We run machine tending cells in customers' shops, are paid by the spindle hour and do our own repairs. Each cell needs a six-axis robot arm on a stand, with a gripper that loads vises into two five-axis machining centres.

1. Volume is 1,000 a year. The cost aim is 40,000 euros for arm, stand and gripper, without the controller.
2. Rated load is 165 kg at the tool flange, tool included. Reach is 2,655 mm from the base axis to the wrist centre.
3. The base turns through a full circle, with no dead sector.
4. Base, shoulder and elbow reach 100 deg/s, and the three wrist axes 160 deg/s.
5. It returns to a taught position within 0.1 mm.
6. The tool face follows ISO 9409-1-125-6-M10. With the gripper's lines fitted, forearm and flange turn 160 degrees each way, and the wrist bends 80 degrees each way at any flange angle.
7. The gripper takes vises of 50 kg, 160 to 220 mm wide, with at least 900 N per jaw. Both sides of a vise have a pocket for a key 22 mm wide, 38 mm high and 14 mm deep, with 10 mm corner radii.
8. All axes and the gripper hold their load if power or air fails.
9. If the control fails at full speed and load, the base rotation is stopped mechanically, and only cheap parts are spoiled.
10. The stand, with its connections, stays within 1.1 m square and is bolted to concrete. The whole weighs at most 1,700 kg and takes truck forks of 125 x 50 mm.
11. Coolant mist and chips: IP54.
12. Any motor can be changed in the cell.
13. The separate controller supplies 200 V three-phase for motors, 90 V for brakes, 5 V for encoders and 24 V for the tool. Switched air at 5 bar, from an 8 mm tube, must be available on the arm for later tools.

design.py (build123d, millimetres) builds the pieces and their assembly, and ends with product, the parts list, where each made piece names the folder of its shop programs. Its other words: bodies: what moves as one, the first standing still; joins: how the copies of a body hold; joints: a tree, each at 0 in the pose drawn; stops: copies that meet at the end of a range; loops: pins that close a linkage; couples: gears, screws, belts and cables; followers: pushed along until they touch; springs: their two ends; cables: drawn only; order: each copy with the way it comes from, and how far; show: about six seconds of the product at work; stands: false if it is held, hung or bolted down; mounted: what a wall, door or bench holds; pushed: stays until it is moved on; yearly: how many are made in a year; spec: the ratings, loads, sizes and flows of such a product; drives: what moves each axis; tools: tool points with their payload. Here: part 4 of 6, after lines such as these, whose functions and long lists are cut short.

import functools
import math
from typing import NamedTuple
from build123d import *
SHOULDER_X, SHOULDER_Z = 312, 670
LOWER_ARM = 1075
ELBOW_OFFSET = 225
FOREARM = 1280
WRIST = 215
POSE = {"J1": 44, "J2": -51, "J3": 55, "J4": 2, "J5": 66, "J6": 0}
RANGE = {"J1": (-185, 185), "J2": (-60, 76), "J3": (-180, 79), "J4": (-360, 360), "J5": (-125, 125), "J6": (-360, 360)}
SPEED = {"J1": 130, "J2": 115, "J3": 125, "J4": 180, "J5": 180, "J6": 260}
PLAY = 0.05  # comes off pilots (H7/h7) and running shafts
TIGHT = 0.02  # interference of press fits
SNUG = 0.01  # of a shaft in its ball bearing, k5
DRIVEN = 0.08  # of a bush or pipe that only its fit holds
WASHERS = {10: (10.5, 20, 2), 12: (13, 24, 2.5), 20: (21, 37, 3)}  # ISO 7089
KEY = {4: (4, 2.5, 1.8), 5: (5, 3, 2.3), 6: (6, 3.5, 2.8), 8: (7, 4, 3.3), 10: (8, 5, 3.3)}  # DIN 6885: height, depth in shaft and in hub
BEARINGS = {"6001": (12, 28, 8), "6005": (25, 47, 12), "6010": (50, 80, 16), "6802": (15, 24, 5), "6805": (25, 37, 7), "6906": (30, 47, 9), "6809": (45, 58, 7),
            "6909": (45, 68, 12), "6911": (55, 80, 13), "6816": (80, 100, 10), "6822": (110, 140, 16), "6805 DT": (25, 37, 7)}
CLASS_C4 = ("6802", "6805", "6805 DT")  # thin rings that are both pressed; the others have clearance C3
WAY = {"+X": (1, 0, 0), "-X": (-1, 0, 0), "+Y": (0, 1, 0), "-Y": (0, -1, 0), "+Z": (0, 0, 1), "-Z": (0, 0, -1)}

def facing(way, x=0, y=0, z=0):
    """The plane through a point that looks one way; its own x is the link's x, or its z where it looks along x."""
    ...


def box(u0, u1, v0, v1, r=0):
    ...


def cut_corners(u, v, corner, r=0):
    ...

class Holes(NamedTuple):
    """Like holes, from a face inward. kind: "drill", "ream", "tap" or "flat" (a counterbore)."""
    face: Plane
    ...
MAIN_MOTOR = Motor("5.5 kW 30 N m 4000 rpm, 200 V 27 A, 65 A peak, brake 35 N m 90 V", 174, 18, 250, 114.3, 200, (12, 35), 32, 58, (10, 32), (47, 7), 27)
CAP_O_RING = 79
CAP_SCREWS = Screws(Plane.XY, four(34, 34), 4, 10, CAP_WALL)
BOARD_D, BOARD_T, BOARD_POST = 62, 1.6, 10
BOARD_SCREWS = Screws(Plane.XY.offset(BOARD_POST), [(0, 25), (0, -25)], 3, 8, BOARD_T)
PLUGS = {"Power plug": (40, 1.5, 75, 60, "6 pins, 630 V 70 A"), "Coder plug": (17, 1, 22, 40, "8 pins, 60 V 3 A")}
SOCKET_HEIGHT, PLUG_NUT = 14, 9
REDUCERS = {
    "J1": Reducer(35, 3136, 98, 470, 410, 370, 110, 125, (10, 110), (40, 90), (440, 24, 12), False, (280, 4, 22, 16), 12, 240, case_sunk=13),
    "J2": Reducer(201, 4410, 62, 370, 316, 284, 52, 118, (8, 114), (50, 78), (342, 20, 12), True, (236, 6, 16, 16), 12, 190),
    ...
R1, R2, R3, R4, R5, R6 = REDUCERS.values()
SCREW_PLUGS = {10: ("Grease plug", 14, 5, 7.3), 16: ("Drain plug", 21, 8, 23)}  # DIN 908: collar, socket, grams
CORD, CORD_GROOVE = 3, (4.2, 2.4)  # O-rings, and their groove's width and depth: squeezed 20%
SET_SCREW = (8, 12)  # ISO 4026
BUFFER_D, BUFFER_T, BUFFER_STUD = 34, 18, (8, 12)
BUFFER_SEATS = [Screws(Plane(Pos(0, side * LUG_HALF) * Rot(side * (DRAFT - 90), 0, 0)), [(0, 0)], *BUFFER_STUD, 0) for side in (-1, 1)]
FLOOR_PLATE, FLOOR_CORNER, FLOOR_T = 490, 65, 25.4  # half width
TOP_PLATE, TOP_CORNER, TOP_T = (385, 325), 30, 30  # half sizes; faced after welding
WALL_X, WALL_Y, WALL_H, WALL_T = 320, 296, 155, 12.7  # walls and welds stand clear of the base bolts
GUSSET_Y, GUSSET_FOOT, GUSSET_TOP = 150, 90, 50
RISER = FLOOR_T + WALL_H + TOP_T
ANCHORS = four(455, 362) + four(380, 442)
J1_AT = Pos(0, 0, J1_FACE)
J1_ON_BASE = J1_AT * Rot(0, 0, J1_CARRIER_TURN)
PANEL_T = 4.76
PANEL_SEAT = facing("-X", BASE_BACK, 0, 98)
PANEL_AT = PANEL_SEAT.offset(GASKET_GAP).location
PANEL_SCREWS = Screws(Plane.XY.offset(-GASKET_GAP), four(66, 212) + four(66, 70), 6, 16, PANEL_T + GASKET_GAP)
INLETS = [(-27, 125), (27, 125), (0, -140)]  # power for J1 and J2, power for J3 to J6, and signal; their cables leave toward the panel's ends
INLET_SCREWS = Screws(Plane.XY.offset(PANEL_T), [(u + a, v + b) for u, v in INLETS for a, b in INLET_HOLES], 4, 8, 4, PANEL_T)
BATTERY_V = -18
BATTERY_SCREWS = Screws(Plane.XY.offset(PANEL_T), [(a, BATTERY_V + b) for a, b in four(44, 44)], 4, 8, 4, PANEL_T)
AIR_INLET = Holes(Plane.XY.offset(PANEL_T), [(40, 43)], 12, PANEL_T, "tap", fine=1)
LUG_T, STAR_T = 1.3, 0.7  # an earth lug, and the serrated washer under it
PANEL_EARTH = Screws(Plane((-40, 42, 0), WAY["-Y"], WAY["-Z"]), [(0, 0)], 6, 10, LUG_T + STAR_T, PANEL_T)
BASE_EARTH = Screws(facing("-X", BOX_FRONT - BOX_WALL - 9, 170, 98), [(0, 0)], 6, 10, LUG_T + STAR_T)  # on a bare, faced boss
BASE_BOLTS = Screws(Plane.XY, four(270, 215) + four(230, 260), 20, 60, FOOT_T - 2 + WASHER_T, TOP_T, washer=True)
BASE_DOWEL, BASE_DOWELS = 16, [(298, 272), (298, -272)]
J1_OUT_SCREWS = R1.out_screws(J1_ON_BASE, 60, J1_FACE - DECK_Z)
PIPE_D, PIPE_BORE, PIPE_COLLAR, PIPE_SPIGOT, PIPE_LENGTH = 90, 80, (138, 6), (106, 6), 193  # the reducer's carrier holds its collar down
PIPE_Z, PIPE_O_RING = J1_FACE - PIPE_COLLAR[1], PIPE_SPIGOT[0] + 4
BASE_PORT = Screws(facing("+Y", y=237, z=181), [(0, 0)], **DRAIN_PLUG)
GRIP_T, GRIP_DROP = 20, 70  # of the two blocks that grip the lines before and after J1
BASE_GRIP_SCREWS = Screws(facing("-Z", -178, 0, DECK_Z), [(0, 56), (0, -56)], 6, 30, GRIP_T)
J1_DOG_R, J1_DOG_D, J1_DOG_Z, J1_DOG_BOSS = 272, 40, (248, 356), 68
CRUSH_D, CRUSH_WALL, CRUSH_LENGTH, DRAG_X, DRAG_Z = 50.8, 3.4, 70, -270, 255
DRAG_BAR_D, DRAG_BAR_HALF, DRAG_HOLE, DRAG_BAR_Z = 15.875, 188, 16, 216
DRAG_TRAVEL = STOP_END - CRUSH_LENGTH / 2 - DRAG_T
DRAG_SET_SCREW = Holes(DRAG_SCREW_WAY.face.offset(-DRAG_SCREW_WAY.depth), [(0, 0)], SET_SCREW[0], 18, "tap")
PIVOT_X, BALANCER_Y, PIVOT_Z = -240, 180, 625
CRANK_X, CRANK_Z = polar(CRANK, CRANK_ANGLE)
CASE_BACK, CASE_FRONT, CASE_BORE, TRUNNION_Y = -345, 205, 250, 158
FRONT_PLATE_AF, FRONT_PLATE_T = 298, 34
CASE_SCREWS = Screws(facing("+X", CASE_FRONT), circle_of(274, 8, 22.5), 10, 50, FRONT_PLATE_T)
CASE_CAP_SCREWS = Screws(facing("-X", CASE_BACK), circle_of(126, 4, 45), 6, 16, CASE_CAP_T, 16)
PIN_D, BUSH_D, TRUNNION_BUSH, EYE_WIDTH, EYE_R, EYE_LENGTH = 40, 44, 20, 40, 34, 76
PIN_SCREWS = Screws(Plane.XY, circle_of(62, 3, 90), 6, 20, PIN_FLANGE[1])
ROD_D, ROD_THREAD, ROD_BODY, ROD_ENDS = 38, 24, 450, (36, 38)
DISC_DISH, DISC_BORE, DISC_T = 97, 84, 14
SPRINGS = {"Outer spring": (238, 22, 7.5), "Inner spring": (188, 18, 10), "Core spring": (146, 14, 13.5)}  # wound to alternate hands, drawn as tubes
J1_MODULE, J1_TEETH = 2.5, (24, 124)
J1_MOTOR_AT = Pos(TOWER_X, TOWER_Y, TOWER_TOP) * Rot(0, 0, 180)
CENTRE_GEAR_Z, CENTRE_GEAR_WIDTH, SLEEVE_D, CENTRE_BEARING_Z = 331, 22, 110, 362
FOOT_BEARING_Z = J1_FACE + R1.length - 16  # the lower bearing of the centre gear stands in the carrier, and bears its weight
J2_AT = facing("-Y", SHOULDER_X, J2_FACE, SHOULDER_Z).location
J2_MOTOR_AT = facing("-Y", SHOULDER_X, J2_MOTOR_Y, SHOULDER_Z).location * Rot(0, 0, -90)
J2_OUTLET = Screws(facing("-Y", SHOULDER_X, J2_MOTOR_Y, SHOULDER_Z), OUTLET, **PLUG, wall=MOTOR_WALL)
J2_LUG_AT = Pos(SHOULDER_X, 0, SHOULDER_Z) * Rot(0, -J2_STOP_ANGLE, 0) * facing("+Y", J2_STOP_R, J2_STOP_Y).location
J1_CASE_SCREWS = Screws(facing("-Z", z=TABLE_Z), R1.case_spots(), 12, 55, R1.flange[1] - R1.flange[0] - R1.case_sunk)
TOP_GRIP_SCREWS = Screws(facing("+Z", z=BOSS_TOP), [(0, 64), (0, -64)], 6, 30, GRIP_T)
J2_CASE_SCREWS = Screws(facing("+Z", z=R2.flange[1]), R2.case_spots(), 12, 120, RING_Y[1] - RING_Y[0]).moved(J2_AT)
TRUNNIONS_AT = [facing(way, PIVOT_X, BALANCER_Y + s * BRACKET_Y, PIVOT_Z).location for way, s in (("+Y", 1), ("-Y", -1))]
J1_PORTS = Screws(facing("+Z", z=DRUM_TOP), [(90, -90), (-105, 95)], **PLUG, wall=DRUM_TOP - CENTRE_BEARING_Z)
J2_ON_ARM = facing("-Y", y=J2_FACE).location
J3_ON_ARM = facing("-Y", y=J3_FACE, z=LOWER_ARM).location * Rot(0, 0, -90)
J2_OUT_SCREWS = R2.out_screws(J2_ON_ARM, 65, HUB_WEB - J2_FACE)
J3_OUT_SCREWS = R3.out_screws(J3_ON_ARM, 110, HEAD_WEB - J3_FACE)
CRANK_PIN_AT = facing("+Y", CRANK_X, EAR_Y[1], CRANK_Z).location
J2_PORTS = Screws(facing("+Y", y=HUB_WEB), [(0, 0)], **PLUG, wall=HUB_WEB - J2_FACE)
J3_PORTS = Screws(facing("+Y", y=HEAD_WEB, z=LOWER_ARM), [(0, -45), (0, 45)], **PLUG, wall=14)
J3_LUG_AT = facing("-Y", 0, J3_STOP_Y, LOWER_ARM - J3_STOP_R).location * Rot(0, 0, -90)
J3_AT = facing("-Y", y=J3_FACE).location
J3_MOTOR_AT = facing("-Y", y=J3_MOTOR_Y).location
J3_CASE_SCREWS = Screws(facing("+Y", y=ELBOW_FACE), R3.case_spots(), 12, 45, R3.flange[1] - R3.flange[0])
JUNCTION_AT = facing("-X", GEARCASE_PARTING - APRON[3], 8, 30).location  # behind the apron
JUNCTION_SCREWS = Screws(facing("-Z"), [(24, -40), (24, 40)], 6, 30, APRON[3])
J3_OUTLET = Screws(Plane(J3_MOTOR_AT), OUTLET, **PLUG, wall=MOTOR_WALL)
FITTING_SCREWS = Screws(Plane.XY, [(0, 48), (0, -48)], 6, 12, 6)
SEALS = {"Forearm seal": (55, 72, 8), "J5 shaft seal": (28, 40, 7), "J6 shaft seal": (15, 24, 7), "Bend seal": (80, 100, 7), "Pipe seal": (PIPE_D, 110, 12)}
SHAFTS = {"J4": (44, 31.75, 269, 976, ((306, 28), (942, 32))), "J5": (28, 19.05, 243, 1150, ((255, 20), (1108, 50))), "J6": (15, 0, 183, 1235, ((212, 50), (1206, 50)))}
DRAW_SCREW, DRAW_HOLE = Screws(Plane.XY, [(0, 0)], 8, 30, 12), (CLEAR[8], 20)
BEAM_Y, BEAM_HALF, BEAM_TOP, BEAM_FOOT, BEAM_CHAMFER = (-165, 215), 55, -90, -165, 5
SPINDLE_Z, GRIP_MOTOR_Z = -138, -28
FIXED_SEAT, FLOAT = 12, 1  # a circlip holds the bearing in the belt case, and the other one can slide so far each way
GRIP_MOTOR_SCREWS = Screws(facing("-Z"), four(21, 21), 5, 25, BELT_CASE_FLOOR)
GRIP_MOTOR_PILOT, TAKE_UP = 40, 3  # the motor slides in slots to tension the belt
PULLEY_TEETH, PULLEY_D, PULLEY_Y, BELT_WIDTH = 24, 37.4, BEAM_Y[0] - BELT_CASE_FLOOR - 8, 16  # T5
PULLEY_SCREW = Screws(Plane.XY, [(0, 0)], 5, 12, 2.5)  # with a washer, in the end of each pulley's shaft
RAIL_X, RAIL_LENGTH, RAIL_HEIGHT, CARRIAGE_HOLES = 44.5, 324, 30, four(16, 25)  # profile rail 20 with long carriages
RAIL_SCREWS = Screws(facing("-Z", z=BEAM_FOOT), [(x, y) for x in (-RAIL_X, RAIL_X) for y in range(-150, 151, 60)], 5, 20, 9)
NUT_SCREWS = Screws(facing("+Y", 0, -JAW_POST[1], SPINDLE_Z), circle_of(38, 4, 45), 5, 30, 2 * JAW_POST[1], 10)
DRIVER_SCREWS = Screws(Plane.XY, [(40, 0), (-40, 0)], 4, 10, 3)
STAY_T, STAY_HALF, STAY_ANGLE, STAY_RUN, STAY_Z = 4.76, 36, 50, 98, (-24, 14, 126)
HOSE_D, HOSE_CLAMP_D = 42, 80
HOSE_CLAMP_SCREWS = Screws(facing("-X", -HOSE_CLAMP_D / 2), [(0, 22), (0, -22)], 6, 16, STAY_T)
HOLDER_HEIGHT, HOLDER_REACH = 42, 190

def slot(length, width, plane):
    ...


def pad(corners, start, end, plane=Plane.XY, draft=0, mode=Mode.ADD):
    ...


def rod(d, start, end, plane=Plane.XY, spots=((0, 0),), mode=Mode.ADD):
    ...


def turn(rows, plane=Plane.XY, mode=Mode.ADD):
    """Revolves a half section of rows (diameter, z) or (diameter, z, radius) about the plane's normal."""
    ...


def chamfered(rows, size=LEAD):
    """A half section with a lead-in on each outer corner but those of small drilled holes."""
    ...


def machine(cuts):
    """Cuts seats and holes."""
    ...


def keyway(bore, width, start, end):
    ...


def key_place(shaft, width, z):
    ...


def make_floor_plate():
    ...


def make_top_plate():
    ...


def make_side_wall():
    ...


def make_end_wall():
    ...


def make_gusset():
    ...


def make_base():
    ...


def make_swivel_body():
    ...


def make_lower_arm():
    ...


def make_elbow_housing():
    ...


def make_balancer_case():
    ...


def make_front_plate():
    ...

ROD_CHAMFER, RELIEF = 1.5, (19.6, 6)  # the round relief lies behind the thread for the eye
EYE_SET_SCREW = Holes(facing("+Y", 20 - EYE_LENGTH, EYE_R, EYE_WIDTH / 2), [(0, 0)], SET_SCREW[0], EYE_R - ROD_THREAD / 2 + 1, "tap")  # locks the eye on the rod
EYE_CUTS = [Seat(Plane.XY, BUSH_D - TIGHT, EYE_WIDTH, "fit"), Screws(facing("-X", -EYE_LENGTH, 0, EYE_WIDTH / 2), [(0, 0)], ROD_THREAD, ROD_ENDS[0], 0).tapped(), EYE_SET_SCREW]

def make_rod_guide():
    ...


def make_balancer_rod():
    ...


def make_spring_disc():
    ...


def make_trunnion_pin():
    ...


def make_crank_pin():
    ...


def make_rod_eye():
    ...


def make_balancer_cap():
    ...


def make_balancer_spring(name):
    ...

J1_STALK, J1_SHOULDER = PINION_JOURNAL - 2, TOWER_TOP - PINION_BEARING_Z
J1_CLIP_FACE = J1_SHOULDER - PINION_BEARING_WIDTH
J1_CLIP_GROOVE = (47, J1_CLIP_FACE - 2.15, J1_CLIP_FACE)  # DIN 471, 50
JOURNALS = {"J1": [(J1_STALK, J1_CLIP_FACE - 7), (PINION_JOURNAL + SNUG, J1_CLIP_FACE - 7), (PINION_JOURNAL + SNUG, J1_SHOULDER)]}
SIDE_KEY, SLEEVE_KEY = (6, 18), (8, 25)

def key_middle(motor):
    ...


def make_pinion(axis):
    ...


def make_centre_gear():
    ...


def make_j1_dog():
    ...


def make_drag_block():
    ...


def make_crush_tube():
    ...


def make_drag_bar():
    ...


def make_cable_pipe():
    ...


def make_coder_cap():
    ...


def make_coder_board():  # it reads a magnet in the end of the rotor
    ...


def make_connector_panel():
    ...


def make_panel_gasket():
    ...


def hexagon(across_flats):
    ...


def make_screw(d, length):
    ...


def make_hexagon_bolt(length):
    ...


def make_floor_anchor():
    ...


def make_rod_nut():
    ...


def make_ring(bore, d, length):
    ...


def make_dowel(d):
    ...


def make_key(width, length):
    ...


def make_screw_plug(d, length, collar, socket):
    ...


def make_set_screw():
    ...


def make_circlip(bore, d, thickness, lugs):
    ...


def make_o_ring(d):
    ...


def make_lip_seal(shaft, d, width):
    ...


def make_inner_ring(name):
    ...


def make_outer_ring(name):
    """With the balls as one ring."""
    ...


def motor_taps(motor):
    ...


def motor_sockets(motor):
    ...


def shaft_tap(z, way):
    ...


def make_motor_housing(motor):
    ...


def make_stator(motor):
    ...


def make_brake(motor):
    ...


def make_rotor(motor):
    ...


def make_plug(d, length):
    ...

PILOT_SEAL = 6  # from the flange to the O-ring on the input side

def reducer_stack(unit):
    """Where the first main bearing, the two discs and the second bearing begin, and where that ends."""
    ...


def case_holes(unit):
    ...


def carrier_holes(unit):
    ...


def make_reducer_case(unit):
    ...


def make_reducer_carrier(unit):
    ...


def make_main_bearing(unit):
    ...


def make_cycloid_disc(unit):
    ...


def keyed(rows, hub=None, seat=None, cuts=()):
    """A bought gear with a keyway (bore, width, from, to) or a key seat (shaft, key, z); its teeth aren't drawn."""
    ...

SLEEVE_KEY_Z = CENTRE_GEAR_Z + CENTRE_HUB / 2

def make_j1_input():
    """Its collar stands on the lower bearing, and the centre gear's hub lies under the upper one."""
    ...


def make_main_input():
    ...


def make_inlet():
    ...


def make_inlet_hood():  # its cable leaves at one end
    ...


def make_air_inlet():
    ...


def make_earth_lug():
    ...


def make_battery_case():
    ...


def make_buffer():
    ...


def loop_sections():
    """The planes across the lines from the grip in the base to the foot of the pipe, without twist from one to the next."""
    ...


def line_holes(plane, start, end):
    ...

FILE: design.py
def make_base_grip():  # its halves and its rubber insert as one
    with BuildPart() as grip:
        pad(box(-GRIP_T / 2, GRIP_T / 2, -64, 64, 6), 0, GRIP_T)
        pad(box(-GRIP_T, GRIP_T, -48, 48), 0, 4, mode=Mode.SUBTRACT)
        pad([(-44, 4), (44, 4), (44, GRIP_DROP + 44, 30), (-44, GRIP_DROP + 44, 30)], -GRIP_T / 2, GRIP_T / 2, Plane.YZ)
        line_holes(Plane(BASE_GRIP_SCREWS.face.location.inverse() * loop_sections()[0].location), -GRIP_T, 0)
        machine([BASE_GRIP_SCREWS._replace(face=Plane.XY).passed()])
    return grip.part


def make_top_grip():  # its halves and its rubber insert as one
    with BuildPart() as grip:
        turn([(0, 0), (146, 0), (146, GRIP_T, 2), (0, GRIP_T)])
        line_holes(Plane.XY, 0, GRIP_T)
        machine([TOP_GRIP_SCREWS._replace(face=Plane.XY).passed()])
    return grip.part


def make_pipe_liner():
    with BuildPart() as liner:
        turn([(PIPE_BORE - 5, 24), (PIPE_BORE + DRIVEN, 24), (PIPE_BORE + DRIVEN, 0), (94, 0), (94, -24), (PIPE_BORE - 5, -24, 9)])
    return liner.part


JUNCTION = (52, 52, 80)  # half height, half width, depth
JUNCTION_BACK, JUNCTION_SIDE, JUNCTION_FOOT = Plane.XY.offset(JUNCTION[2]), facing("-Y", y=-JUNCTION[1]), facing("-X", -JUNCTION[0])
GLAND_LENGTH = 22
# the face of each gland, its place there, and its size across flats
GLANDS = {"power trunk": (JUNCTION_SIDE, (24, 56), 36), "signal trunk": (JUNCTION_SIDE, (24, 19), 24), "J3 Power plug": (JUNCTION_SIDE, (-26, 58), 30),
          "J3 Coder plug": (JUNCTION_SIDE, (-26, 22), 20), "valves": (JUNCTION_FOOT, (60, 0), 20),
          "J4 Power plug": (JUNCTION_BACK, (32, 32), 24), "J5 Power plug": (JUNCTION_BACK, (32, 0), 24), "J6 Power plug": (JUNCTION_BACK, (32, -32), 24),
          "J4 Coder plug": (JUNCTION_BACK, (0, 32), 20), "J5 Coder plug": (JUNCTION_BACK, (0, 0), 20), "J6 Coder plug": (JUNCTION_BACK, (0, -32), 20),
          "tool bus": (JUNCTION_BACK, (-32, 32), 20), "tool supply": (JUNCTION_BACK, (-32, 0), 20)}

def make_junction_box():
    with BuildPart() as junction:
        pad(box(-JUNCTION[0], JUNCTION[0], -JUNCTION[1], JUNCTION[1], 6), 0, JUNCTION[2])
        fillet(junction.edges().group_by(Axis.Z)[-1], 3)
        for face, spot, size in GLANDS.values():
            gland = Plane(face.location * Pos(*spot))
            pad(hexagon(size), 0, 14, gland)
            turn([(0, 14), (size - 2, 14), (size - 2, GLAND_LENGTH, 4), (0, GLAND_LENGTH)], gland)
        machine([JUNCTION_SCREWS.tapped()])
    return junction.part


def make_hose_holder():
    axis = facing("+X", z=HOLDER_HEIGHT)
    with BuildPart() as holder:
        pad(box(-40, 40, -58, 58, 6), 0, FITTING_SCREWS.grip)
        pad(box(FITTING_SCREWS.grip - HOLDER_HEIGHT, 38, -39, 39, 6), -40, 20, axis)
        pad(box(-34, 40, -62, 62, 8), 20, 125, axis)
        turn([(0, 125), (72, 125), (72, HOLDER_REACH, 8), (0, HOLDER_REACH)], axis)
        rod(HOSE_D + 1, -41, HOLDER_REACH, axis, mode=Mode.SUBTRACT)
        machine([FITTING_SCREWS.passed()])
    return holder.part


def make_hose_clamp():
    with BuildPart() as clamp:
        turn([(0, -13), (HOSE_CLAMP_D - 1, -13, 4), (HOSE_CLAMP_D - 1, 13, 4), (0, 13)])
        pad(box(-HOSE_CLAMP_D / 2, -20, -STAY_HALF, STAY_HALF), -12, 12)
        pad(box(-10, 10, -48, 48, 3), -10, 10)
        rod(HOSE_D - 1, -13, 13, mode=Mode.SUBTRACT)  # it grips the hose
        machine([HOSE_CLAMP_SCREWS.tapped()])
    return clamp.part


def make_wear_ring():  # its two halves as one
    with BuildPart() as wear:
        turn([(HOSE_D, -12), (58, -12, 6), (58, 12, 6), (HOSE_D, 12), (HOSE_D, 1), (HOSE_D - 6, 1), (HOSE_D - 6, -1), (HOSE_D, -1)])  # its rib lies in a groove of the hose
    return wear.part


AIR_VALVE = (-170, 15)  # below and beside the air unit's screws


def make_air_manifold():
    with BuildPart() as manifold:
        pad(box(-26, 10, -58, 58, 4), 0, FITTING_SCREWS.grip)
        pad(box(-86, -24, -108, 108, 3), -22, 12)
        rod(14, 86, -AIR_VALVE[0], facing("-X", 0, AIR_VALVE[1], 0))
        pad(hexagon(28), -AIR_VALVE[0] - 28, 28 - AIR_VALVE[0], facing("-X", 0, AIR_VALVE[1], 0))
        rod(12, 0, 22, spots=[AIR_VALVE])
        machine([FITTING_SCREWS.passed()])
    return manifold.part


def make_air_valves():
    with BuildPart() as valves:
        pad(box(-84, -72, -104, 104), 12, 24)
        for v in (-78, -12, 78):
            pad(box(-74, -28, v - 24, v + 24, 5), 12, 42)
    return valves.part


def make_air_lever():
    u, v = AIR_VALVE
    with BuildPart() as lever:
        pad(box(u - 7, u + 7, v - 85, v + 10, 6), 22, 30)
    return lever.part


def make_rail():
    with BuildPart() as rail:
        side = [(10, 0), (10, 5), (7, 8), (7, 11), (10, 14), (10, 17.5)]
        pad(side + [(-u, v) for u, v in side[::-1]], -RAIL_LENGTH / 2, RAIL_LENGTH / 2, Plane.XZ)
        screws = RAIL_SCREWS._replace(face=Plane.XY, spots=[(0, y) for x, y in RAIL_SCREWS.spots if x > 0])
        machine([screws.sunk(8.5, 9.5), screws.passed()])
    return rail.part


CARRIAGE_TAPS = [Holes(Plane.XY.offset(RAIL_HEIGHT), CARRIAGE_HOLES, 5, 6, "tap")]


def make_carriage():
    with BuildPart() as carriage:
        side = [(22, RAIL_HEIGHT), (22, 4.6), (10.1, 4.6), (10.1, 5.1), (7.05, 8.05), (7.05, 10.95), (10.05, 13.95), (10.05, 17.55)]
        pad(side + [(-u, v) for u, v in side[::-1]], -46.1, 46.1, Plane.XZ)
        machine(CARRIAGE_TAPS)
    return carriage.part


PULLEY_KEY, PULLEY_KEY_Y, SPINDLE_TIP = (4, 10), PULLEY_Y - BELT_WIDTH / 2, PULLEY_Y - BELT_WIDTH - 1.5
SPINDLE_TAP, GRIP_MOTOR_TAP = [PULLEY_SCREW.moved(facing("-Z", z=z).location).tapped() for z in (SPINDLE_TIP, SPINDLE_TIP - BEAM_Y[0])]
NUT_TAPS = [NUT_SCREWS._replace(face=Plane.XY).tapped()]
GRIP_MOTOR_D, GRIP_MOTOR_LENGTH, GRIP_MOTOR_BACK = 78, 68, 20
SPINDLE_Y = BEAM_Y[0] - FIXED_SEAT + 8, BEAM_Y[1] + FLOAT  # its shoulders
PULLEY_HUB = BEAM_Y[0] - FIXED_SEAT - PULLEY_Y


def make_spindle():
    d, seat, (start, end) = 12 - TIGHT, 12 + SNUG / 2, SPINDLE_Y
    return keyed([(0, SPINDLE_TIP), (d, SPINDLE_TIP), (d, start - 8), (seat, start - 7), (seat, start), (16, start), (16, end), (seat, end), (seat, end + 8), (0, end + 8)],
                 seat=(12, PULLEY_KEY, PULLEY_KEY_Y), cuts=[SPINDLE_TAP])


def make_ball_nut():
    with BuildPart() as nut:
        turn(chamfered([(16 + PLAY, -10), (48, -10), (48, 0), (28 - PLAY, 0), (28 - PLAY, 32), (16 + PLAY, 32)]))
        pad(box(-20, 20, -30, 30), -10, 32, mode=Mode.INTERSECT)
        machine(NUT_TAPS)
    return nut.part


def make_pulley():
    with BuildPart() as pulley:
        turn([(12, -PULLEY_HUB), (16.5, -PULLEY_HUB), (16.5, -2), (43, -2), (43, -0.5), (PULLEY_D, -0.5), (PULLEY_D, BELT_WIDTH + 0.5), (43, BELT_WIDTH + 0.5), (43, BELT_WIDTH + 2),
              (12, BELT_WIDTH + 2)])
        with Locations((0, 0, BELT_WIDTH / 2)), PolarLocations(PULLEY_D / 2, PULLEY_TEETH):
            Box(3.6, 2.6, BELT_WIDTH + 1, mode=Mode.SUBTRACT)
        keyway(12, PULLEY_KEY[0], -PULLEY_HUB, BELT_WIDTH + 2)
    return pulley.part


def make_belt():
    span = GRIP_MOTOR_Z - SPINDLE_Z
    middle = Plane((0, span / 2, 0), x_dir=(0, 1, 0))
    with BuildPart() as belt:
        extrude(slot(span + PULLEY_D + 2.4, PULLEY_D + 2.4, middle), BELT_WIDTH)
        extrude(slot(span + PULLEY_D, PULLEY_D, middle), BELT_WIDTH, mode=Mode.SUBTRACT)
    return belt.part


def make_grip_motor():
    pilot, half, back = GRIP_MOTOR_PILOT - PLAY, GRIP_MOTOR_D / 2, GRIP_MOTOR_LENGTH - GRIP_MOTOR_BACK
    with BuildPart() as motor:
        turn(chamfered([(0, 30), (20, 30), (20, 10), (15.05, 10), (15.05, -4), (pilot, -4), (pilot, 0), (GRIP_MOTOR_D, 0), (GRIP_MOTOR_D, 16), (GRIP_MOTOR_D - 6, 16),
                        (GRIP_MOTOR_D - 6, back + 1), (0, back + 1)]))
        pad(cut_corners(half, half, 5), back, GRIP_MOTOR_LENGTH)  # the square case of its brake and encoder
        machine([GRIP_MOTOR_SCREWS.tapped()])
    return motor.part


def make_grip_motor_shaft():
    d, tip = 12 - TIGHT, SPINDLE_TIP - BEAM_Y[0]
    return keyed([(0, tip), (d, tip), (d, -FIXED_SEAT), (15, -FIXED_SEAT), (15, 10.05), (19.9, 10.05), (19.9, 29.95), (0, 29.95)],
                 seat=(12, PULLEY_KEY, PULLEY_KEY_Y - BEAM_Y[0]), cuts=[GRIP_MOTOR_TAP])


def make_grip_driver():
    with BuildPart() as driver:
        pad(box(-46, 46, -30, 30, 3), 0, DRIVER_SCREWS.grip)
        pad(box(-33, 33, -26, 38, 3), 0, 36)
        rod(13, -2, 12, facing("-Y", y=-26), [(12, 26), (12, 10), (-20, 14)])  # its leads are potted in
        machine([DRIVER_SCREWS.passed()])
    return driver.part


# ================================================================ the links as they stand
BASE = Pos(0, 0, RISER) * Rot(0, 0, 180)
SWIVEL = BASE * Rot(0, 0, POSE["J1"])
ARM = SWIVEL * Pos(SHOULDER_X, 0, SHOULDER_Z) * Rot(0, POSE["J2"], 0)
ELBOW = ARM * Pos(0, 0, LOWER_ARM) * Rot(0, POSE["J3"], 0)
ROLL = ELBOW * Pos(FOREARM, 0, ELBOW_OFFSET) * Rot(POSE["J4"], 0, 0)
BEND = ROLL * Rot(0, POSE["J5"], 0)
HAND = BEND * Pos(WRIST, 0, 0) * Rot(POSE["J6"], 0, 0) * Rot(0, -90, 0)
LINKS = {"base": BASE, "swivel": SWIVEL, "lower arm": ARM, "forearm": ELBOW, "wrist": ROLL, "bend": BEND, "hand": HAND}
CRANK_PIN = ARM * Pos(CRANK_X, BALANCER_Y, CRANK_Z)
PIVOT = SWIVEL * Pos(PIVOT_X, BALANCER_Y, PIVOT_Z)
TO_PIN = (PIVOT.inverse() * CRANK_PIN).position
BALANCER = PIVOT * Rot(0, -math.degrees(math.atan2(TO_PIN.Z, TO_PIN.X)), 0)
ROD_X = TO_PIN.length - EYE_LENGTH - ROD_BODY  # the rod's back shoulder
SPRING_FITTED = CASE_FRONT - 6 - (ROD_X - DISC_DISH)

# ================================================================ the copies, in the order in which they go together
PIECES, SHAPES, PLACES, BODIES, JOINS, JOINTS, COUPLES, DRIVES = {}, {}, {}, {"base": []}, [], [], [], []
YELLOW, BLACK, GREY = "#f5d412 paint", "#141414 paint", "#4a4b4e paint"
STEEL, DARK, ANODISED = "bright steel", "blackened steel", "#161616 anodised"
MILD, SHEET, GEAR_STEEL, ALUMINIUM = "mild steel S235", "steel DC01", "case-hardening steel 16MnCr5", "aluminium 6061-T6"


def made(name, material, finish, shape, *sizes):
    PIECES[name] = {"folder": name.lower().replace(" ", "_"), "material": material, "finish": finish}
    SHAPES[name] = functools.partial(shape, *sizes)
    return name


def bought(name, what, shape, *sizes, **words):
    PIECES[name] = {"bought": what, **words}
    SHAPES[name] = functools.partial(shape, *sizes)
    return name


def threads(cuts, male=False):
    return [{"male": male, "d": holes.d, "pitch": holes.pitch(), "from": holes.face.from_local_coords((*spot, 0)), "to": holes.face.from_local_coords((*spot, -holes.depth))}
            for holes in cuts if male or holes.kind == "tap" for spot in holes.spots]


def fit(name, body, *places):
    """Gives a body copies of a piece, and returns their names."""
    known = PLACES.setdefault(name, [])
    names = [f"{name}-{len(known) + k + 1}" for k in range(len(places))]
    known.extend(places)
    BODIES.setdefault(body, []).extend(names)
    return names


def along(place, way="+Z"):
    return ((place * Pos(*WAY.get(way, way))).position - place.position).normalized()


def put(names, place, way="+Z", travel=60):
    return {"put": names, "from": along(place, way), "travel": travel}


def group(name, first, *steps):
    return {"group": name, "steps": [{"put": first}, *steps]}


def join(how, names, *others):
    JOINS.extend([name, other, how] for name in names for other in others)
    return names


def screw_in(screws, body, link):
    """Cap screws are of class 12.9, and go in to torque with thread locker."""
    if screws.fine:
        name, collar, socket, grams = SCREW_PLUGS[screws.d]
        bought(name, f"screw plug DIN908 M{screws.d}x{screws.fine}, steel, hexagon socket {socket}, with captive sealing ring", make_screw_plug, screws.d, screws.length, collar, socket,
               material=MILD, finish=DARK, grams=grams, threads=threads([Holes(Plane.XY.offset(-1.5), [(0, 0)], screws.d, screws.length - 1.5, fine=screws.fine)], True))
    else:
        name = bought(f"Screw M{screws.d}x{screws.length}", f"ISO4762 M{screws.d}x{screws.length}", make_screw, screws.d, screws.length, finish=DARK)
    face = link * screws.face.location
    return put(fit(name, body, *[face * Pos(*spot, screws.grip) for spot in screws.spots]), face, travel=screws.length + 2)


def washers_for(screws, body, link):
    bore, d, thickness = WASHERS[screws.d]
    name = bought(f"Washer M{screws.d}", f"ISO7089 M{screws.d}", make_ring, bore, d, thickness, finish=DARK if screws.d < 20 else "zinc steel")  # 300 HV
    face = link * screws.face.location
    return put(fit(name, body, *[face * Pos(*spot, screws.clamped()) for spot in screws.spots]), face, travel=screws.length + 2)


def screw_round(screws, body, link, count):
    """Screws round a tube come to it from the side, a few at a time."""
    steps = []
    for k in range(0, len(screws.spots), count):
        for what in [washers_for] * screws.washer + [screw_in]:
            step = what(screws._replace(spots=screws.spots[k:k + count]), body, link)
            steps.append({"put": step["put"], "path": [step["from"] * step["travel"], along(link * screws.face.location, screws.spots[k + count // 2]) * 120]})
    return steps


def set_screw(hole, reach, body, link):
    """It goes in with thread locker, until its tip bears at that depth."""
    d, length = SET_SCREW
    place = link * hole.face.offset(length - reach).location
    return put(fit(bought("Set screw", f"ISO4026 M{d}x{length}", make_set_screw, finish=DARK), body, place), place, travel=reach + 5)


def lip_seal(name, body, floor, housing, travel=40):
    """Its back lies on the floor of its seat, and its lip looks toward the grease."""
    shaft, d, width = SEALS[name]
    bought(name, f"rotary shaft seal {shaft} x {d} x {width}, type A, nbr", make_lip_seal, shaft - PLAY, d + PLAY, width, material="rubber NBR", finish="black rubber",
           grams=round((d * d - shaft * shaft) * width / 580))
    return put(join("press", fit(name, body, floor), housing), floor, travel=travel)


def buffers(body, lug):
    name = bought("Buffer", f"polyurethane stop buffer {BUFFER_D} x {BUFFER_T} on a steel disc, with an M{BUFFER_STUD[0]} stud", make_buffer, material="TPU", finish="grey plastic",
                  grams=42, threads=threads([Holes(Plane.XY, [(0, 0)], *BUFFER_STUD)], True))
    return [put(fit(name, body, lug * seat.face.location), lug * seat.face.location, travel=BUFFER_STUD[1] + 4) for seat in BUFFER_SEATS]


def hinge(name, on, place, way="+Z", moves=None):
    JOINTS.append({"name": name, "type": "hinge", "on": on, "moves": moves or name, "at": place.position, "axis": along(place, way)})
    if name in RANGE:
        JOINTS[-1]["range"] = [end - POSE[name] for end in RANGE[name]]


def couple(follows, drive, ratio, follower, driver, **words):
    COUPLES.append({"follows": follows, "drive": drive, "ratio": ratio, "between": [follower, driver], **words})


def bearing(size, place, shaft_body, shaft, housing_body, *housing):  # one bought bearing, drawn as two rings with the balls on the outer one
    bore, d, width = BEARINGS[size]
    what, grams = f"deep groove ball bearing {size} {'C4' if size in CLASS_C4 else 'C3'}, {bore} x {d} x {width}", (d * d - bore * bore) * width / 230
    inner = bought(f"Inner ring {size}", what, make_inner_ring, size, material="bearing steel", finish=STEEL, grams=round(0.35 * grams))
    outer = bought(f"Outer ring {size}", what, make_outer_ring, size, material="bearing steel", finish=STEEL, grams=round(0.65 * grams))
    return join("press", fit(inner, shaft_body, place), shaft) + join("press", fit(outer, housing_body, place), *housing)


def key(size, body, place, shaft, z):
    width, length = size
    name = bought(f"Key {width}x{length}", f"parallel key DIN6885 A {width} x {KEY[width][0]} x {length}, steel C45", make_key, *size, material="steel C45", finish=STEEL)
    return put(fit(name, body, place * key_place(shaft, width, z)), place, "+X", 8)


def o_ring(d, body, place):
    name = bought(f"O ring {d - CORD:.0f}", f"ORING {d - CORD:g}x{CORD}", make_o_ring, d, material="rubber NBR", finish="black rubber")
    return put(fit(name, body, place * Pos(0, 0, CORD_GROOVE[1] - CORD / 2)), place, "-Z", 20)


def dowel(d, body, place, pressed_into, spots=((0, 0),)):
    return join("press", fit(bought(f"Dowel {d}", f"ISO2338 {d}x{2 * d}", make_dowel, d), body, *[place * Pos(*spot, -d) for spot in spots]), pressed_into)


def in_mesh(place, teeth, gear, gear_teeth):
    """Turns a gear until its teeth lie in the gaps of another."""
    def angle(a, b):
        seen = (a.inverse() * b).position
        return math.degrees(math.atan2(seen.Y, seen.X))
    return place * Rot(0, 0, angle(place, gear) + (180 + angle(gear, place) * gear_teeth) / teeth)


def reducer_name(axis):
    unit = REDUCERS[axis]
    return f"{axis} cycloidal reducer {unit.d} x {unit.length}, {unit.ratio}:1, {unit.rated} N m, with main bearings and input gear"


def reducer_part(axis, name, share, finish, shape, *sizes, **words):
    words = {"material": "bearing steel", **words}
    return bought(f"{axis} {name}", reducer_name(axis), shape, *sizes, finish=finish, grams=round(1000 * share * REDUCERS[axis].kg), **words)


def reducer(axis, place, case_body, carrier_body, case_place):
    """A reducer as it comes to its joint, with the O-ring and the dowel in its output face."""
    # its discs orbit on cranks, which spur gears turn; cranks, pins and spur teeth are left off, and the discs go with the carrier
    unit = REDUCERS[axis]
    stack = reducer_stack(unit)
    carrier = fit(reducer_part(axis, "carrier", 0.6, STEEL, make_reducer_carrier, unit, threads=threads(carrier_holes(unit))), carrier_body, place)
    parts = [*fit(reducer_part(axis, "reducer case", 0.26, DARK, make_reducer_case, unit, threads=threads([case_holes(unit)])), case_body, case_place), *carrier,
             *fit(reducer_part(axis, "main bearing", 0.03, STEEL, make_main_bearing, unit), case_body, *[place * Pos(0, 0, stack[k]) for k in (0, 3)]),
             *fit(reducer_part(axis, "cycloid disc", 0.02, "grey steel", make_cycloid_disc, unit), carrier_body,
                  *[place * Pos(0, 0, stack[k] + 0.25) * Rot(0, 0, 180 * k) for k in (1, 2)]),
             *fit(reducer_part(axis, "lip seal", 0.001, "black rubber", make_lip_seal, unit.carrier - PLAY, unit.carrier + 8, 6, material="rubber NBR"),
                  case_body, place * Pos(0, 0, unit.case[0])),
             *fit(reducer_part(axis, "case O-ring", 0.0002, "black rubber", make_o_ring, unit.pilot - 2 * CORD_GROOVE[1] + CORD, material="rubber NBR"),
                  case_body, place * Pos(0, 0, unit.flange[1] + PILOT_SEAL))]
    pin = dowel(unit.dowel, carrier_body, place * Pos(-unit.out_ring[0] / 2, 0), carrier[0])
    return group(f"{axis} reducer", parts, o_ring(unit.o_ring, carrier_body, place), put(pin, place, "-Z", 30))


def pinion_bearing(shaft):
    clip = bought("Pinion circlip", "external circlip DIN471 50 x 2", make_circlip, J1_CLIP_GROOVE[0], 57, 2, 55, material="spring steel", finish=DARK)
    return [put(bearing("6010", shaft * Pos(0, 0, J1_CLIP_FACE), "J1 rotor", "J1 pinion-1", "swivel"), shaft, "-Z", J1_SHOULDER),
            put(join("snap", fit(clip, "J1 rotor", shaft * Pos(0, 0, J1_CLIP_FACE - 2)), "J1 pinion-1"), shaft, "-Z", J1_SHOULDER)]


def servo(axis, motor, body, link, at, gear, mesh=None, **words):
    """A motor gets its coder and its gear on the bench, is screwed on and plugged in."""
    size, what, rotor_body = "Main" if motor is MAIN_MOTOR else "Wrist", f"AC servo motor {motor.rating}, with shaft seal", f"{axis} rotor"
    place = link * at
    back, shaft = place * Pos(0, 0, motor.length), place * Rot(180, 0, 0)
    shaft = in_mesh(shaft, *mesh) if mesh else shaft

    def part(name, share, finish, shape, *sizes, material="steel", **more):
        return bought(f"{size} motor {name}", what, shape, *sizes, material=material, finish=finish, grams=round(1000 * share * motor.kg), **more)

    sockets = motor_sockets(motor)
    housing = fit(part("housing", 0.27, BLACK, make_motor_housing, motor, threads=threads(motor_taps(motor)) + threads(sockets.values(), True)), body, place)
    stator = fit(part("stator", 0.38, "copper", make_stator, motor), body, place)
    rotor = fit(part("rotor", 0.24, STEEL, make_rotor, motor, threads=threads([shaft_tap(-motor.shaft_length, "-Z")])), rotor_body, shaft * Rot(180, 0, 0))
    inside = [*fit(part("brake", 0.08, "zinc steel", make_brake, motor), body, place),
              *fit(part("bearing", 0.015, STEEL, make_ring, motor.shaft + 0.03, 2 * motor.shaft + 8, 16), body, place * Pos(0, 0, 8), back * Pos(0, 0, -20)),
              *fit(part("lip seal", 0.0005, "black rubber", make_lip_seal, motor.shaft - PLAY, *motor.seal, material="rubber FKM"), body,
                   place * facing("-Z", z=motor.seal[1] - 4).location)]
    board = fit(made("Coder board", "FR4", "green plastic", make_coder_board), body, back * Pos(0, 0, BOARD_POST + BOARD_T) * Rot(180, 0, 0))
    cap = fit(made("Coder cap", "PBT-GF30", "#d8281e plastic", make_coder_cap), body, back)
    hinge(rotor_body, body, shaft)
    rated = REDUCERS[axis].rated
    # the reducer's ratings; the motor gives the peak within its peak current, and its brake holds 1.5 times the worst standing load or more
    DRIVES.append({"joint": axis, "by": stator + rotor, "rated": rated, "peak": 2.5 * rated, "speed": SPEED[axis], "brake": True, **words})
    pinion, steps = fit(gear, rotor_body, shaft), []
    if axis in JOURNALS:
        pinion, steps = [f"@{gear}"], [group(gear, pinion, *pinion_bearing(shaft))]
    steps += [group(f"{axis} motor", housing + stator + rotor + inside, put(board, place), screw_in(BOARD_SCREWS, body, back),
                    o_ring(CAP_O_RING, body, back * Rot(180, 0, 0)), put(cap, place), screw_in(CAP_SCREWS, body, back),
                    {**o_ring(motor.pilot + 10, body, place), "travel": 70}, key(motor.key, rotor_body, shaft, motor.shaft, key_middle(motor)),
                    put(pinion, shaft, travel=70), screw_in(DRAW_SCREW, rotor_body, shaft * Pos(0, 0, motor.shaft_length))),
              put([f"@{axis} motor"], place, travel=230), screw_in(motor.screws(at), body, link)]
    for name, socket in sockets.items():
        length, rating = PLUGS[name][3:]
        plug = bought(name, f"keyed circular plug M{socket.d}, {rating}", make_plug, socket.d, length, material="zinc", finish="#2a2a2a paint", grams=socket.d * length // 10,
                      threads=threads([Holes(facing("-Z", z=-PLUG_NUT), [(0, 0)], socket.d, PLUG_NUT, "tap", fine=socket.fine)]))
        steps.append({"put": fit(plug, body, place * socket.face.location), "path": [along(place, "+X") * 14, along(place) * 150]})
    return steps


def riser_steps():
    floor, walls = BASE * Pos(0, 0, -RISER), BASE * Pos(0, 0, FLOOR_T - RISER)
    bottom = fit(made("Floor plate", MILD, BLACK, make_floor_plate), "base", floor)
    ends = fit(made("End wall", MILD, BLACK, make_end_wall), "base", *[walls * Rot(0, 0, a) * Plane.YZ.offset(WALL_X - 2 * WALL_T).location for a in (0, 180)])
    sides = fit(made("Side wall", MILD, BLACK, make_side_wall), "base", *[walls * Rot(0, 0, a) * Plane.XZ.offset(WALL_Y - WALL_T).location for a in (0, 180)])
    gussets = fit(made("Gusset", MILD, BLACK, make_gusset), "base",
                  *[walls * Rot(0, 0, a) * facing("-Y", WALL_X - WALL_T, y + WALL_T / 2).location for a in (0, 180) for y in (-GUSSET_Y, GUSSET_Y)])
    top = fit(made("Top plate", MILD, BLACK, make_top_plate), "base", BASE * Pos(0, 0, -TOP_T))
    join("weld", ends + sides + gussets, *bottom, *top)  # MAG fillet welds
    anchor = bought("Floor anchor", "bonded floor anchor M20 with nut and washer, as far as it stands out", make_floor_anchor, material="steel", finish="zinc steel", grams=220)
    return [{"put": bottom}, *[put(names, BASE, travel=170) for names in (ends, sides, gussets, top)],
            put(fit(anchor, "base", *[walls * Pos(*spot) for spot in ANCHORS]), BASE, travel=40), put(dowel(BASE_DOWEL, "base", BASE, top[0], BASE_DOWELS), BASE, travel=30)]


def earth_point(screw, link):
    star = bought("Earth washer", "serrated lock washer DIN6798 A 6.4", make_ring, 6.4, 11, STAR_T, material="spring steel", finish="zinc steel")  # without its teeth
    lug = bought("Earth lug", "earth ring terminal M6 for 10 mm2", make_earth_lug, material="copper", finish="zinc steel")
    face = link * screw.face.location
    return [put(fit(star, "base", face), face), put(fit(lug, "base", face * Pos(0, 0, STAR_T)), face), screw_in(screw, "base", link)]


def swivel_steps():
    """The swivel body lies upside down on the bench, and gets its gear and its reducer."""
    hinge("J1", "base", SWIVEL, moves="swivel")
    hinge("centre gear", "swivel", SWIVEL)
    sleeve = fit(reducer_part("J1", "input gear", 0.024, STEEL, make_j1_input), "centre gear", SWIVEL)
    gear = fit(made("Centre gear", GEAR_STEEL, STEEL, make_centre_gear), "centre gear", SWIVEL * Pos(0, 0, CENTRE_GEAR_Z))
    body = fit(made("Swivel body", "ductile iron", YELLOW, make_swivel_body), "swivel", SWIVEL)
    couple("centre gear", "J1", -R1.ratio, sleeve[0], "J1 carrier-1", unit=True)
    couple("J1 rotor", "centre gear", J1_TEETH[1] / J1_TEETH[0], "J1 pinion-1", gear[0])
    return [reducer("J1", BASE * J1_ON_BASE, "swivel", "base", SWIVEL * J1_AT),
            group("centre gear", sleeve, key(SLEEVE_KEY, "centre gear", SWIVEL, SLEEVE_D, SLEEVE_KEY_Z), put(join("press", gear, *sleeve), SWIVEL),
                  put(bearing("6822", SWIVEL * Pos(0, 0, CENTRE_BEARING_Z), "centre gear", sleeve[0], "swivel"), SWIVEL),
                  put(bearing("6822", SWIVEL * Pos(0, 0, FOOT_BEARING_Z), "centre gear", sleeve[0], "base"), SWIVEL, "-Z", 80)),
            group("swivel body", body, lip_seal("Pipe seal", "swivel", SWIVEL * facing("-Z", z=CENTRE_BEARING_Z + 30).location, body[0], 110),
                  put(join("press", fit(made("J1 dog", "alloy steel 42CrMo4", DARK, make_j1_dog), "swivel", SWIVEL * Pos(J1_DOG_R, 0)), *body), SWIVEL, "-Z"),
                  put(["@centre gear"], SWIVEL, "-Z", 150), put(["@J1 reducer"], SWIVEL, "-Z", 100), screw_in(J1_CASE_SCREWS, "swivel", SWIVEL))]


def base_steps():
    """The base is screwed to the reducer from below, and both are then set on the riser."""
    panel, pipe_at, drag_at = BASE * PANEL_AT, BASE * Pos(0, 0, PIPE_Z), BASE * Pos(DRAG_X, 0, DRAG_Z)
    bolt = bought("Base bolt", f"ISO4017 M20x{BASE_BOLTS.length}", make_hexagon_bolt, BASE_BOLTS.length)
    connector, cast = "modular heavy-duty connector size 24 B, coded, 1000 V 70 A, with seal and side-entry hood", dict(material="aluminium", finish="#c9cbcc paint")
    inlet = bought("Inlet", connector, make_inlet, grams=450, **cast)
    hood = bought("Inlet hood", connector, make_inlet_hood, grams=300, **cast)
    cells = bought("Battery case", "panel battery case with four alkaline D cells, 6 V, and a 0.5 A fuse", make_battery_case, material="ABS", finish="black plastic", grams=720)
    air = bought("Air inlet", "panel union for 8 mm air tube, M12 x 1, 10 bar", make_air_inlet, material="brass", finish="chrome", grams=28,
                 threads=threads([AIR_INLET._replace(face=Plane.XY, spots=[(0, 0)])], True))
    liner = bought("Pipe liner", "cable protection bush with a bell mouth, for an 80 mm pipe", make_pipe_liner, material="PA6", finish="black plastic", grams=80)
    grip = bought("Base cable grip", "split strain relief block with a rubber insert for seven lines", make_base_grip, material="PA6", finish="black plastic", grams=230)
    base, pipe = fit(made("Base", "ductile iron", GREY, make_base), "base", BASE), fit(made("Cable pipe", "steel C45", STEEL, make_cable_pipe), "base", pipe_at)
    JOINTS.append({"name": "drag block", "type": "slide", "on": "base", "moves": "drag block", "at": (BASE * Pos(DRAG_X, 0, DRAG_BAR_Z)).position, "axis": along(BASE, "+Y"),
                   "range": [-DRAG_TRAVEL, DRAG_TRAVEL]})
    tube_ends = [drag_at * Rot(0, 0, angle) * facing("-Y", y=CRUSH_LENGTH / 2).location for angle in (0, 180)]
    tube = fit(made("Crush tube", MILD, DARK, make_crush_tube), "drag block", tube_ends[0])
    block = made("Drag block", "structural steel S355", DARK, make_drag_block)

    def bolt_down(side):
        """The bolts come in under the swivel body from their side."""
        bolts = BASE_BOLTS._replace(spots=[(x, y) for x, y in BASE_BOLTS.spots if y * WAY[side][1] > 0])
        return [{"put": names, "path": [along(BASE) * 65, along(BASE, side) * 400]}
                for names in (washers_for(bolts, "base", BASE)["put"], fit(bolt, "base", *[BASE * Pos(*spot, bolts.grip) for spot in bolts.spots]))]

    return [group("J1 buffer", tube, *[put(join("weld", fit(block, "drag block", end), *tube), end, "-Z", 20) for end in tube_ends]),
            group("base", base, o_ring(PIPE_O_RING, "base", pipe_at * Rot(180, 0, 0)), put(join("press", pipe, *base), BASE),
                  put(join("press", fit(liner, "base", pipe_at * Pos(0, 0, -PIPE_SPIGOT[1])), *pipe), BASE, "-Z"),
                  put(["@J1 buffer"], BASE, travel=90),
                  put(fit(made("Drag bar", "steel C45", DARK, make_drag_bar), "base", BASE * facing("+Y", DRAG_X, -DRAG_BAR_HALF, DRAG_BAR_Z).location),
                      BASE, "+Y", 2 * DRAG_BAR_HALF + 10),
                  set_screw(DRAG_SET_SCREW, DRAG_X - DRAG_SET_SCREW.face.origin.X - DRAG_BAR_D / 2, "base", BASE),
                  put(["@swivel body"], BASE, travel=220), screw_in(J1_OUT_SCREWS, "base", BASE),
                  put(fit(grip, "base", BASE * BASE_GRIP_SCREWS.face.location), BASE, "-Z"), screw_in(BASE_GRIP_SCREWS, "base", BASE)),
            put(["@base"], BASE), *bolt_down("+Y"), *bolt_down("-Y"), *earth_point(BASE_EARTH, BASE),
            put(fit(made("Panel gasket", "rubber NBR", "black rubber", make_panel_gasket), "base", BASE * PANEL_SEAT.location), panel),
            group("panel", fit(made("Connector panel", MILD, GREY, make_connector_panel), "base", panel), *earth_point(PANEL_EARTH, panel),
                  put(fit(air, "base", panel * Pos(*AIR_INLET.spots[0], PANEL_T)), panel)),
            put(["@panel"], panel), screw_in(PANEL_SCREWS, "base", panel),
            put(fit(inlet, "base", *[panel * Pos(*spot, PANEL_T) for spot in INLETS]), panel), screw_in(INLET_SCREWS, "base", panel),
            *[put(join("snap", fit(hood, "base", panel * Pos(u, v, PANEL_T) * Rot(0, 0, 0 if v > 0 else 180)), f"Inlet-{k + 1}"), panel) for k, (u, v) in enumerate(INLETS)],
            put(fit(cells, "base", panel * Pos(0, BATTERY_V, PANEL_T)), panel, travel=80), screw_in(BATTERY_SCREWS, "base", panel), screw_in(BASE_PORT, "base", BASE)]

def shoulder_steps():
    hinge("J2", "swivel", ARM, "+Y", "lower arm")
    couple("J2 rotor", "J2", R2.ratio, "J2 input gear-1", "J2 carrier-1", unit=True)
    grip = bought("Top cable grip", "split strain relief disc with a rubber insert for seven lines", make_top_grip, material="PA6", finish="black plastic", grams=360)
    return [screw_in(J1_PORTS, "swivel", SWIVEL),
            {"put": fit(grip, "swivel", SWIVEL * TOP_GRIP_SCREWS.face.location), "path": [along(SWIVEL) * 20, along(SWIVEL, "+Y") * 200, along(SWIVEL) * 500]},
            screw_in(TOP_GRIP_SCREWS, "swivel", SWIVEL),
            *servo("J1", MAIN_MOTOR, "swivel", SWIVEL, J1_MOTOR_AT, made("J1 pinion", GEAR_STEEL, STEEL, make_pinion, "J1"), (J1_TEETH[0], SWIVEL * Rot(180, 0, 0), J1_TEETH[1])),
            *buffers("swivel", SWIVEL * J2_LUG_AT), screw_in(J2_OUTLET, "swivel", SWIVEL),
            reducer("J2", ARM * J2_ON_ARM, "swivel", "lower arm", SWIVEL * J2_AT), put(["@J2 reducer"], ARM, "+Y", 130), screw_in(J2_CASE_SCREWS, "swivel", SWIVEL),
            put(fit(made("Lower arm", "ductile iron", YELLOW, make_lower_arm), "lower arm", ARM), ARM, "+Y"), screw_in(J2_OUT_SCREWS, "lower arm", ARM),
            screw_in(J2_PORTS, "lower arm", ARM), *buffers("lower arm", ARM * J3_LUG_AT),
            *servo("J2", MAIN_MOTOR, "swivel", SWIVEL, J2_MOTOR_AT, reducer_part("J2", "input gear", 0.018, STEEL, make_main_input))]


def balancer_steps():
    def axial(x):
        return BALANCER * facing("+X", x).location

    hinge("balancer", "swivel", BALANCER, "+Y")
    JOINTS.append({"name": "balancer rod", "type": "slide", "on": "balancer", "moves": "balancer rod", "at": CRANK_PIN.position, "axis": along(BALANCER, "+X"),
                   "range": [-122, 98]})
    case = fit(made("Balancer case", "ductile iron", YELLOW, make_balancer_case), "balancer", BALANCER)
    front = fit(made("Balancer front plate", "ductile iron", YELLOW, make_front_plate), "balancer", axial(CASE_FRONT))
    guide = fit(made("Rod guide", "phosphor bronze", "bronze", make_rod_guide), "balancer", axial(CASE_FRONT + FRONT_PLATE_T))
    piston = fit(made("Balancer rod", "alloy steel 42CrMo4", STEEL, make_balancer_rod), "balancer rod", axial(ROD_X))
    eye_at = BALANCER * facing("+Y", TO_PIN.length, -EYE_WIDTH / 2).location
    eye = fit(made("Rod eye", "steel C45", DARK, make_rod_eye), "balancer rod", eye_at)
    PIECES["Rod eye"]["threads"] = threads(EYE_CUTS[1:])
    PIECES["Balancer rod"]["threads"] = threads([Holes(facing("+Z", z=ROD_BODY + ROD_ENDS[0]), [(0, 0)], ROD_THREAD, ROD_ENDS[0] - RELIEF[1])], True)

    def bushes(length, body, housing, *places):
        name = bought(f"Bush {length}", f"wrapped composite bush {PIN_D} x {BUSH_D} x {length}", make_ring, PIN_D, BUSH_D, length, material="bronze", finish="bronze")
        return [put(join("press", fit(name, body, place), *housing), place, travel=length + 10) for place in places]

    cap = BALANCER * CASE_CAP_SCREWS.face.location
    steps = [group("balancer front", front, put(join("press", guide, *front), BALANCER, "+X", 90)),
             group("rod eye", eye, *bushes(EYE_WIDTH, "balancer rod", eye, eye_at)),
             group("spring pack", piston, put(fit(made("Spring disc", "steel C45", DARK, make_spring_disc), "balancer rod", axial(ROD_X)), BALANCER, "-X"),
                   put(fit(bought("Rod nut", "all-metal lock nut M24, class 10, 36 across flats", make_rod_nut, material="steel", finish=DARK,
                                  threads=threads([Holes(facing("-Z"), [(0, 0)], ROD_THREAD, 21.5, "tap")])), "balancer rod", axial(ROD_X - DISC_T - 21.5)), BALANCER, "-X"),
                   *[put(fit(made(name, "spring steel", DARK, make_balancer_spring, name), "balancer", axial(ROD_X - DISC_DISH)), BALANCER, "+X", 620) for name in SPRINGS],
                   # a press holds the front plate down while the eye is tightened to 400 N m against the rod's flats, and locked
                   put(["@balancer front"], BALANCER, "+X", 300), put(["@rod eye"], BALANCER, "+X"), set_screw(EYE_SET_SCREW, EYE_R - ROD_THREAD / 2, "balancer rod", eye_at)),
             group("balancer", case, *bushes(TRUNNION_BUSH, "balancer", case, *[BALANCER * facing(way).offset(TRUNNION_Y - TRUNNION_BUSH).location for way in ("+Y", "-Y")]),
                   put(["@spring pack"], BALANCER, "+X", 450), screw_in(CASE_SCREWS, "balancer", BALANCER),
                   put(fit(made("Balancer cap", MILD, YELLOW, make_balancer_cap), "balancer", cap), cap), screw_in(CASE_CAP_SCREWS, "balancer", BALANCER)),
             put(["@balancer"], BALANCER, "-X", 560)]  # it is pinned on with the lower arm upright and a spacer behind its eye
    pins = [("Trunnion pin", make_trunnion_pin, "swivel", SWIVEL * at) for at in TRUNNIONS_AT] + [("Crank pin", make_crank_pin, "lower arm", ARM * CRANK_PIN_AT)]
    for name, shape, body, place in pins:
        steps += [put(fit(made(name, "alloy steel 42CrMo4", DARK, shape), body, place), place, travel=115), screw_in(PIN_SCREWS, body, place)]
    return steps


def forearm_axis(x):
    return ELBOW * facing("+X", x, 0, ELBOW_OFFSET).location


def elbow_steps():
    hinge("J3", "lower arm", ELBOW, "+Y", "forearm")
    couple("J3 rotor", "J3", -R3.ratio, "J3 input gear-1", "J3 carrier-1", unit=True)
    housing = fit(made("Elbow housing", "ductile iron", YELLOW, make_elbow_housing), "forearm", ELBOW)
    junction = bought("Junction box", "potted harness branch box IP67 with 13 cable glands, 630 V 70 A", make_junction_box, material="aluminium", finish=BLACK, grams=1200,
                      threads=threads([JUNCTION_SCREWS.tapped()]))  # it comes off with the harness, which is unplugged at the motors
    return [reducer("J3", ARM * J3_ON_ARM, "forearm", "lower arm", ELBOW * J3_AT),
            group("elbow", housing, put(["@J3 reducer"], ELBOW, "+Y", 90), screw_in(J3_CASE_SCREWS, "forearm", ELBOW), screw_in(J3_OUTLET, "forearm", ELBOW),
                  put(fit(junction, "forearm", ELBOW * JUNCTION_AT), ELBOW, "-Y", 200), screw_in(JUNCTION_SCREWS, "forearm", ELBOW * JUNCTION_AT)),
            put(["@elbow"], ELBOW, "-Y"), screw_in(J3_OUT_SCREWS, "lower arm", ARM), screw_in(J3_PORTS, "lower arm", ARM),
            *servo("J3", MAIN_MOTOR, "forearm", ELBOW, J3_MOTOR_AT, reducer_part("J3", "input gear", 0.03, STEEL, make_main_input))]


def hub_o_ring(x):
    """It is folded into its groove before the hub goes on."""
    step = o_ring(SHAFTS["J4"][0] + CORD - 1, "J4 shaft", forearm_axis(x + (CORD_GROOVE[0] + CORD) / 2 - CORD_GROOVE[1]))
    return put(step["put"], ELBOW, "-X")
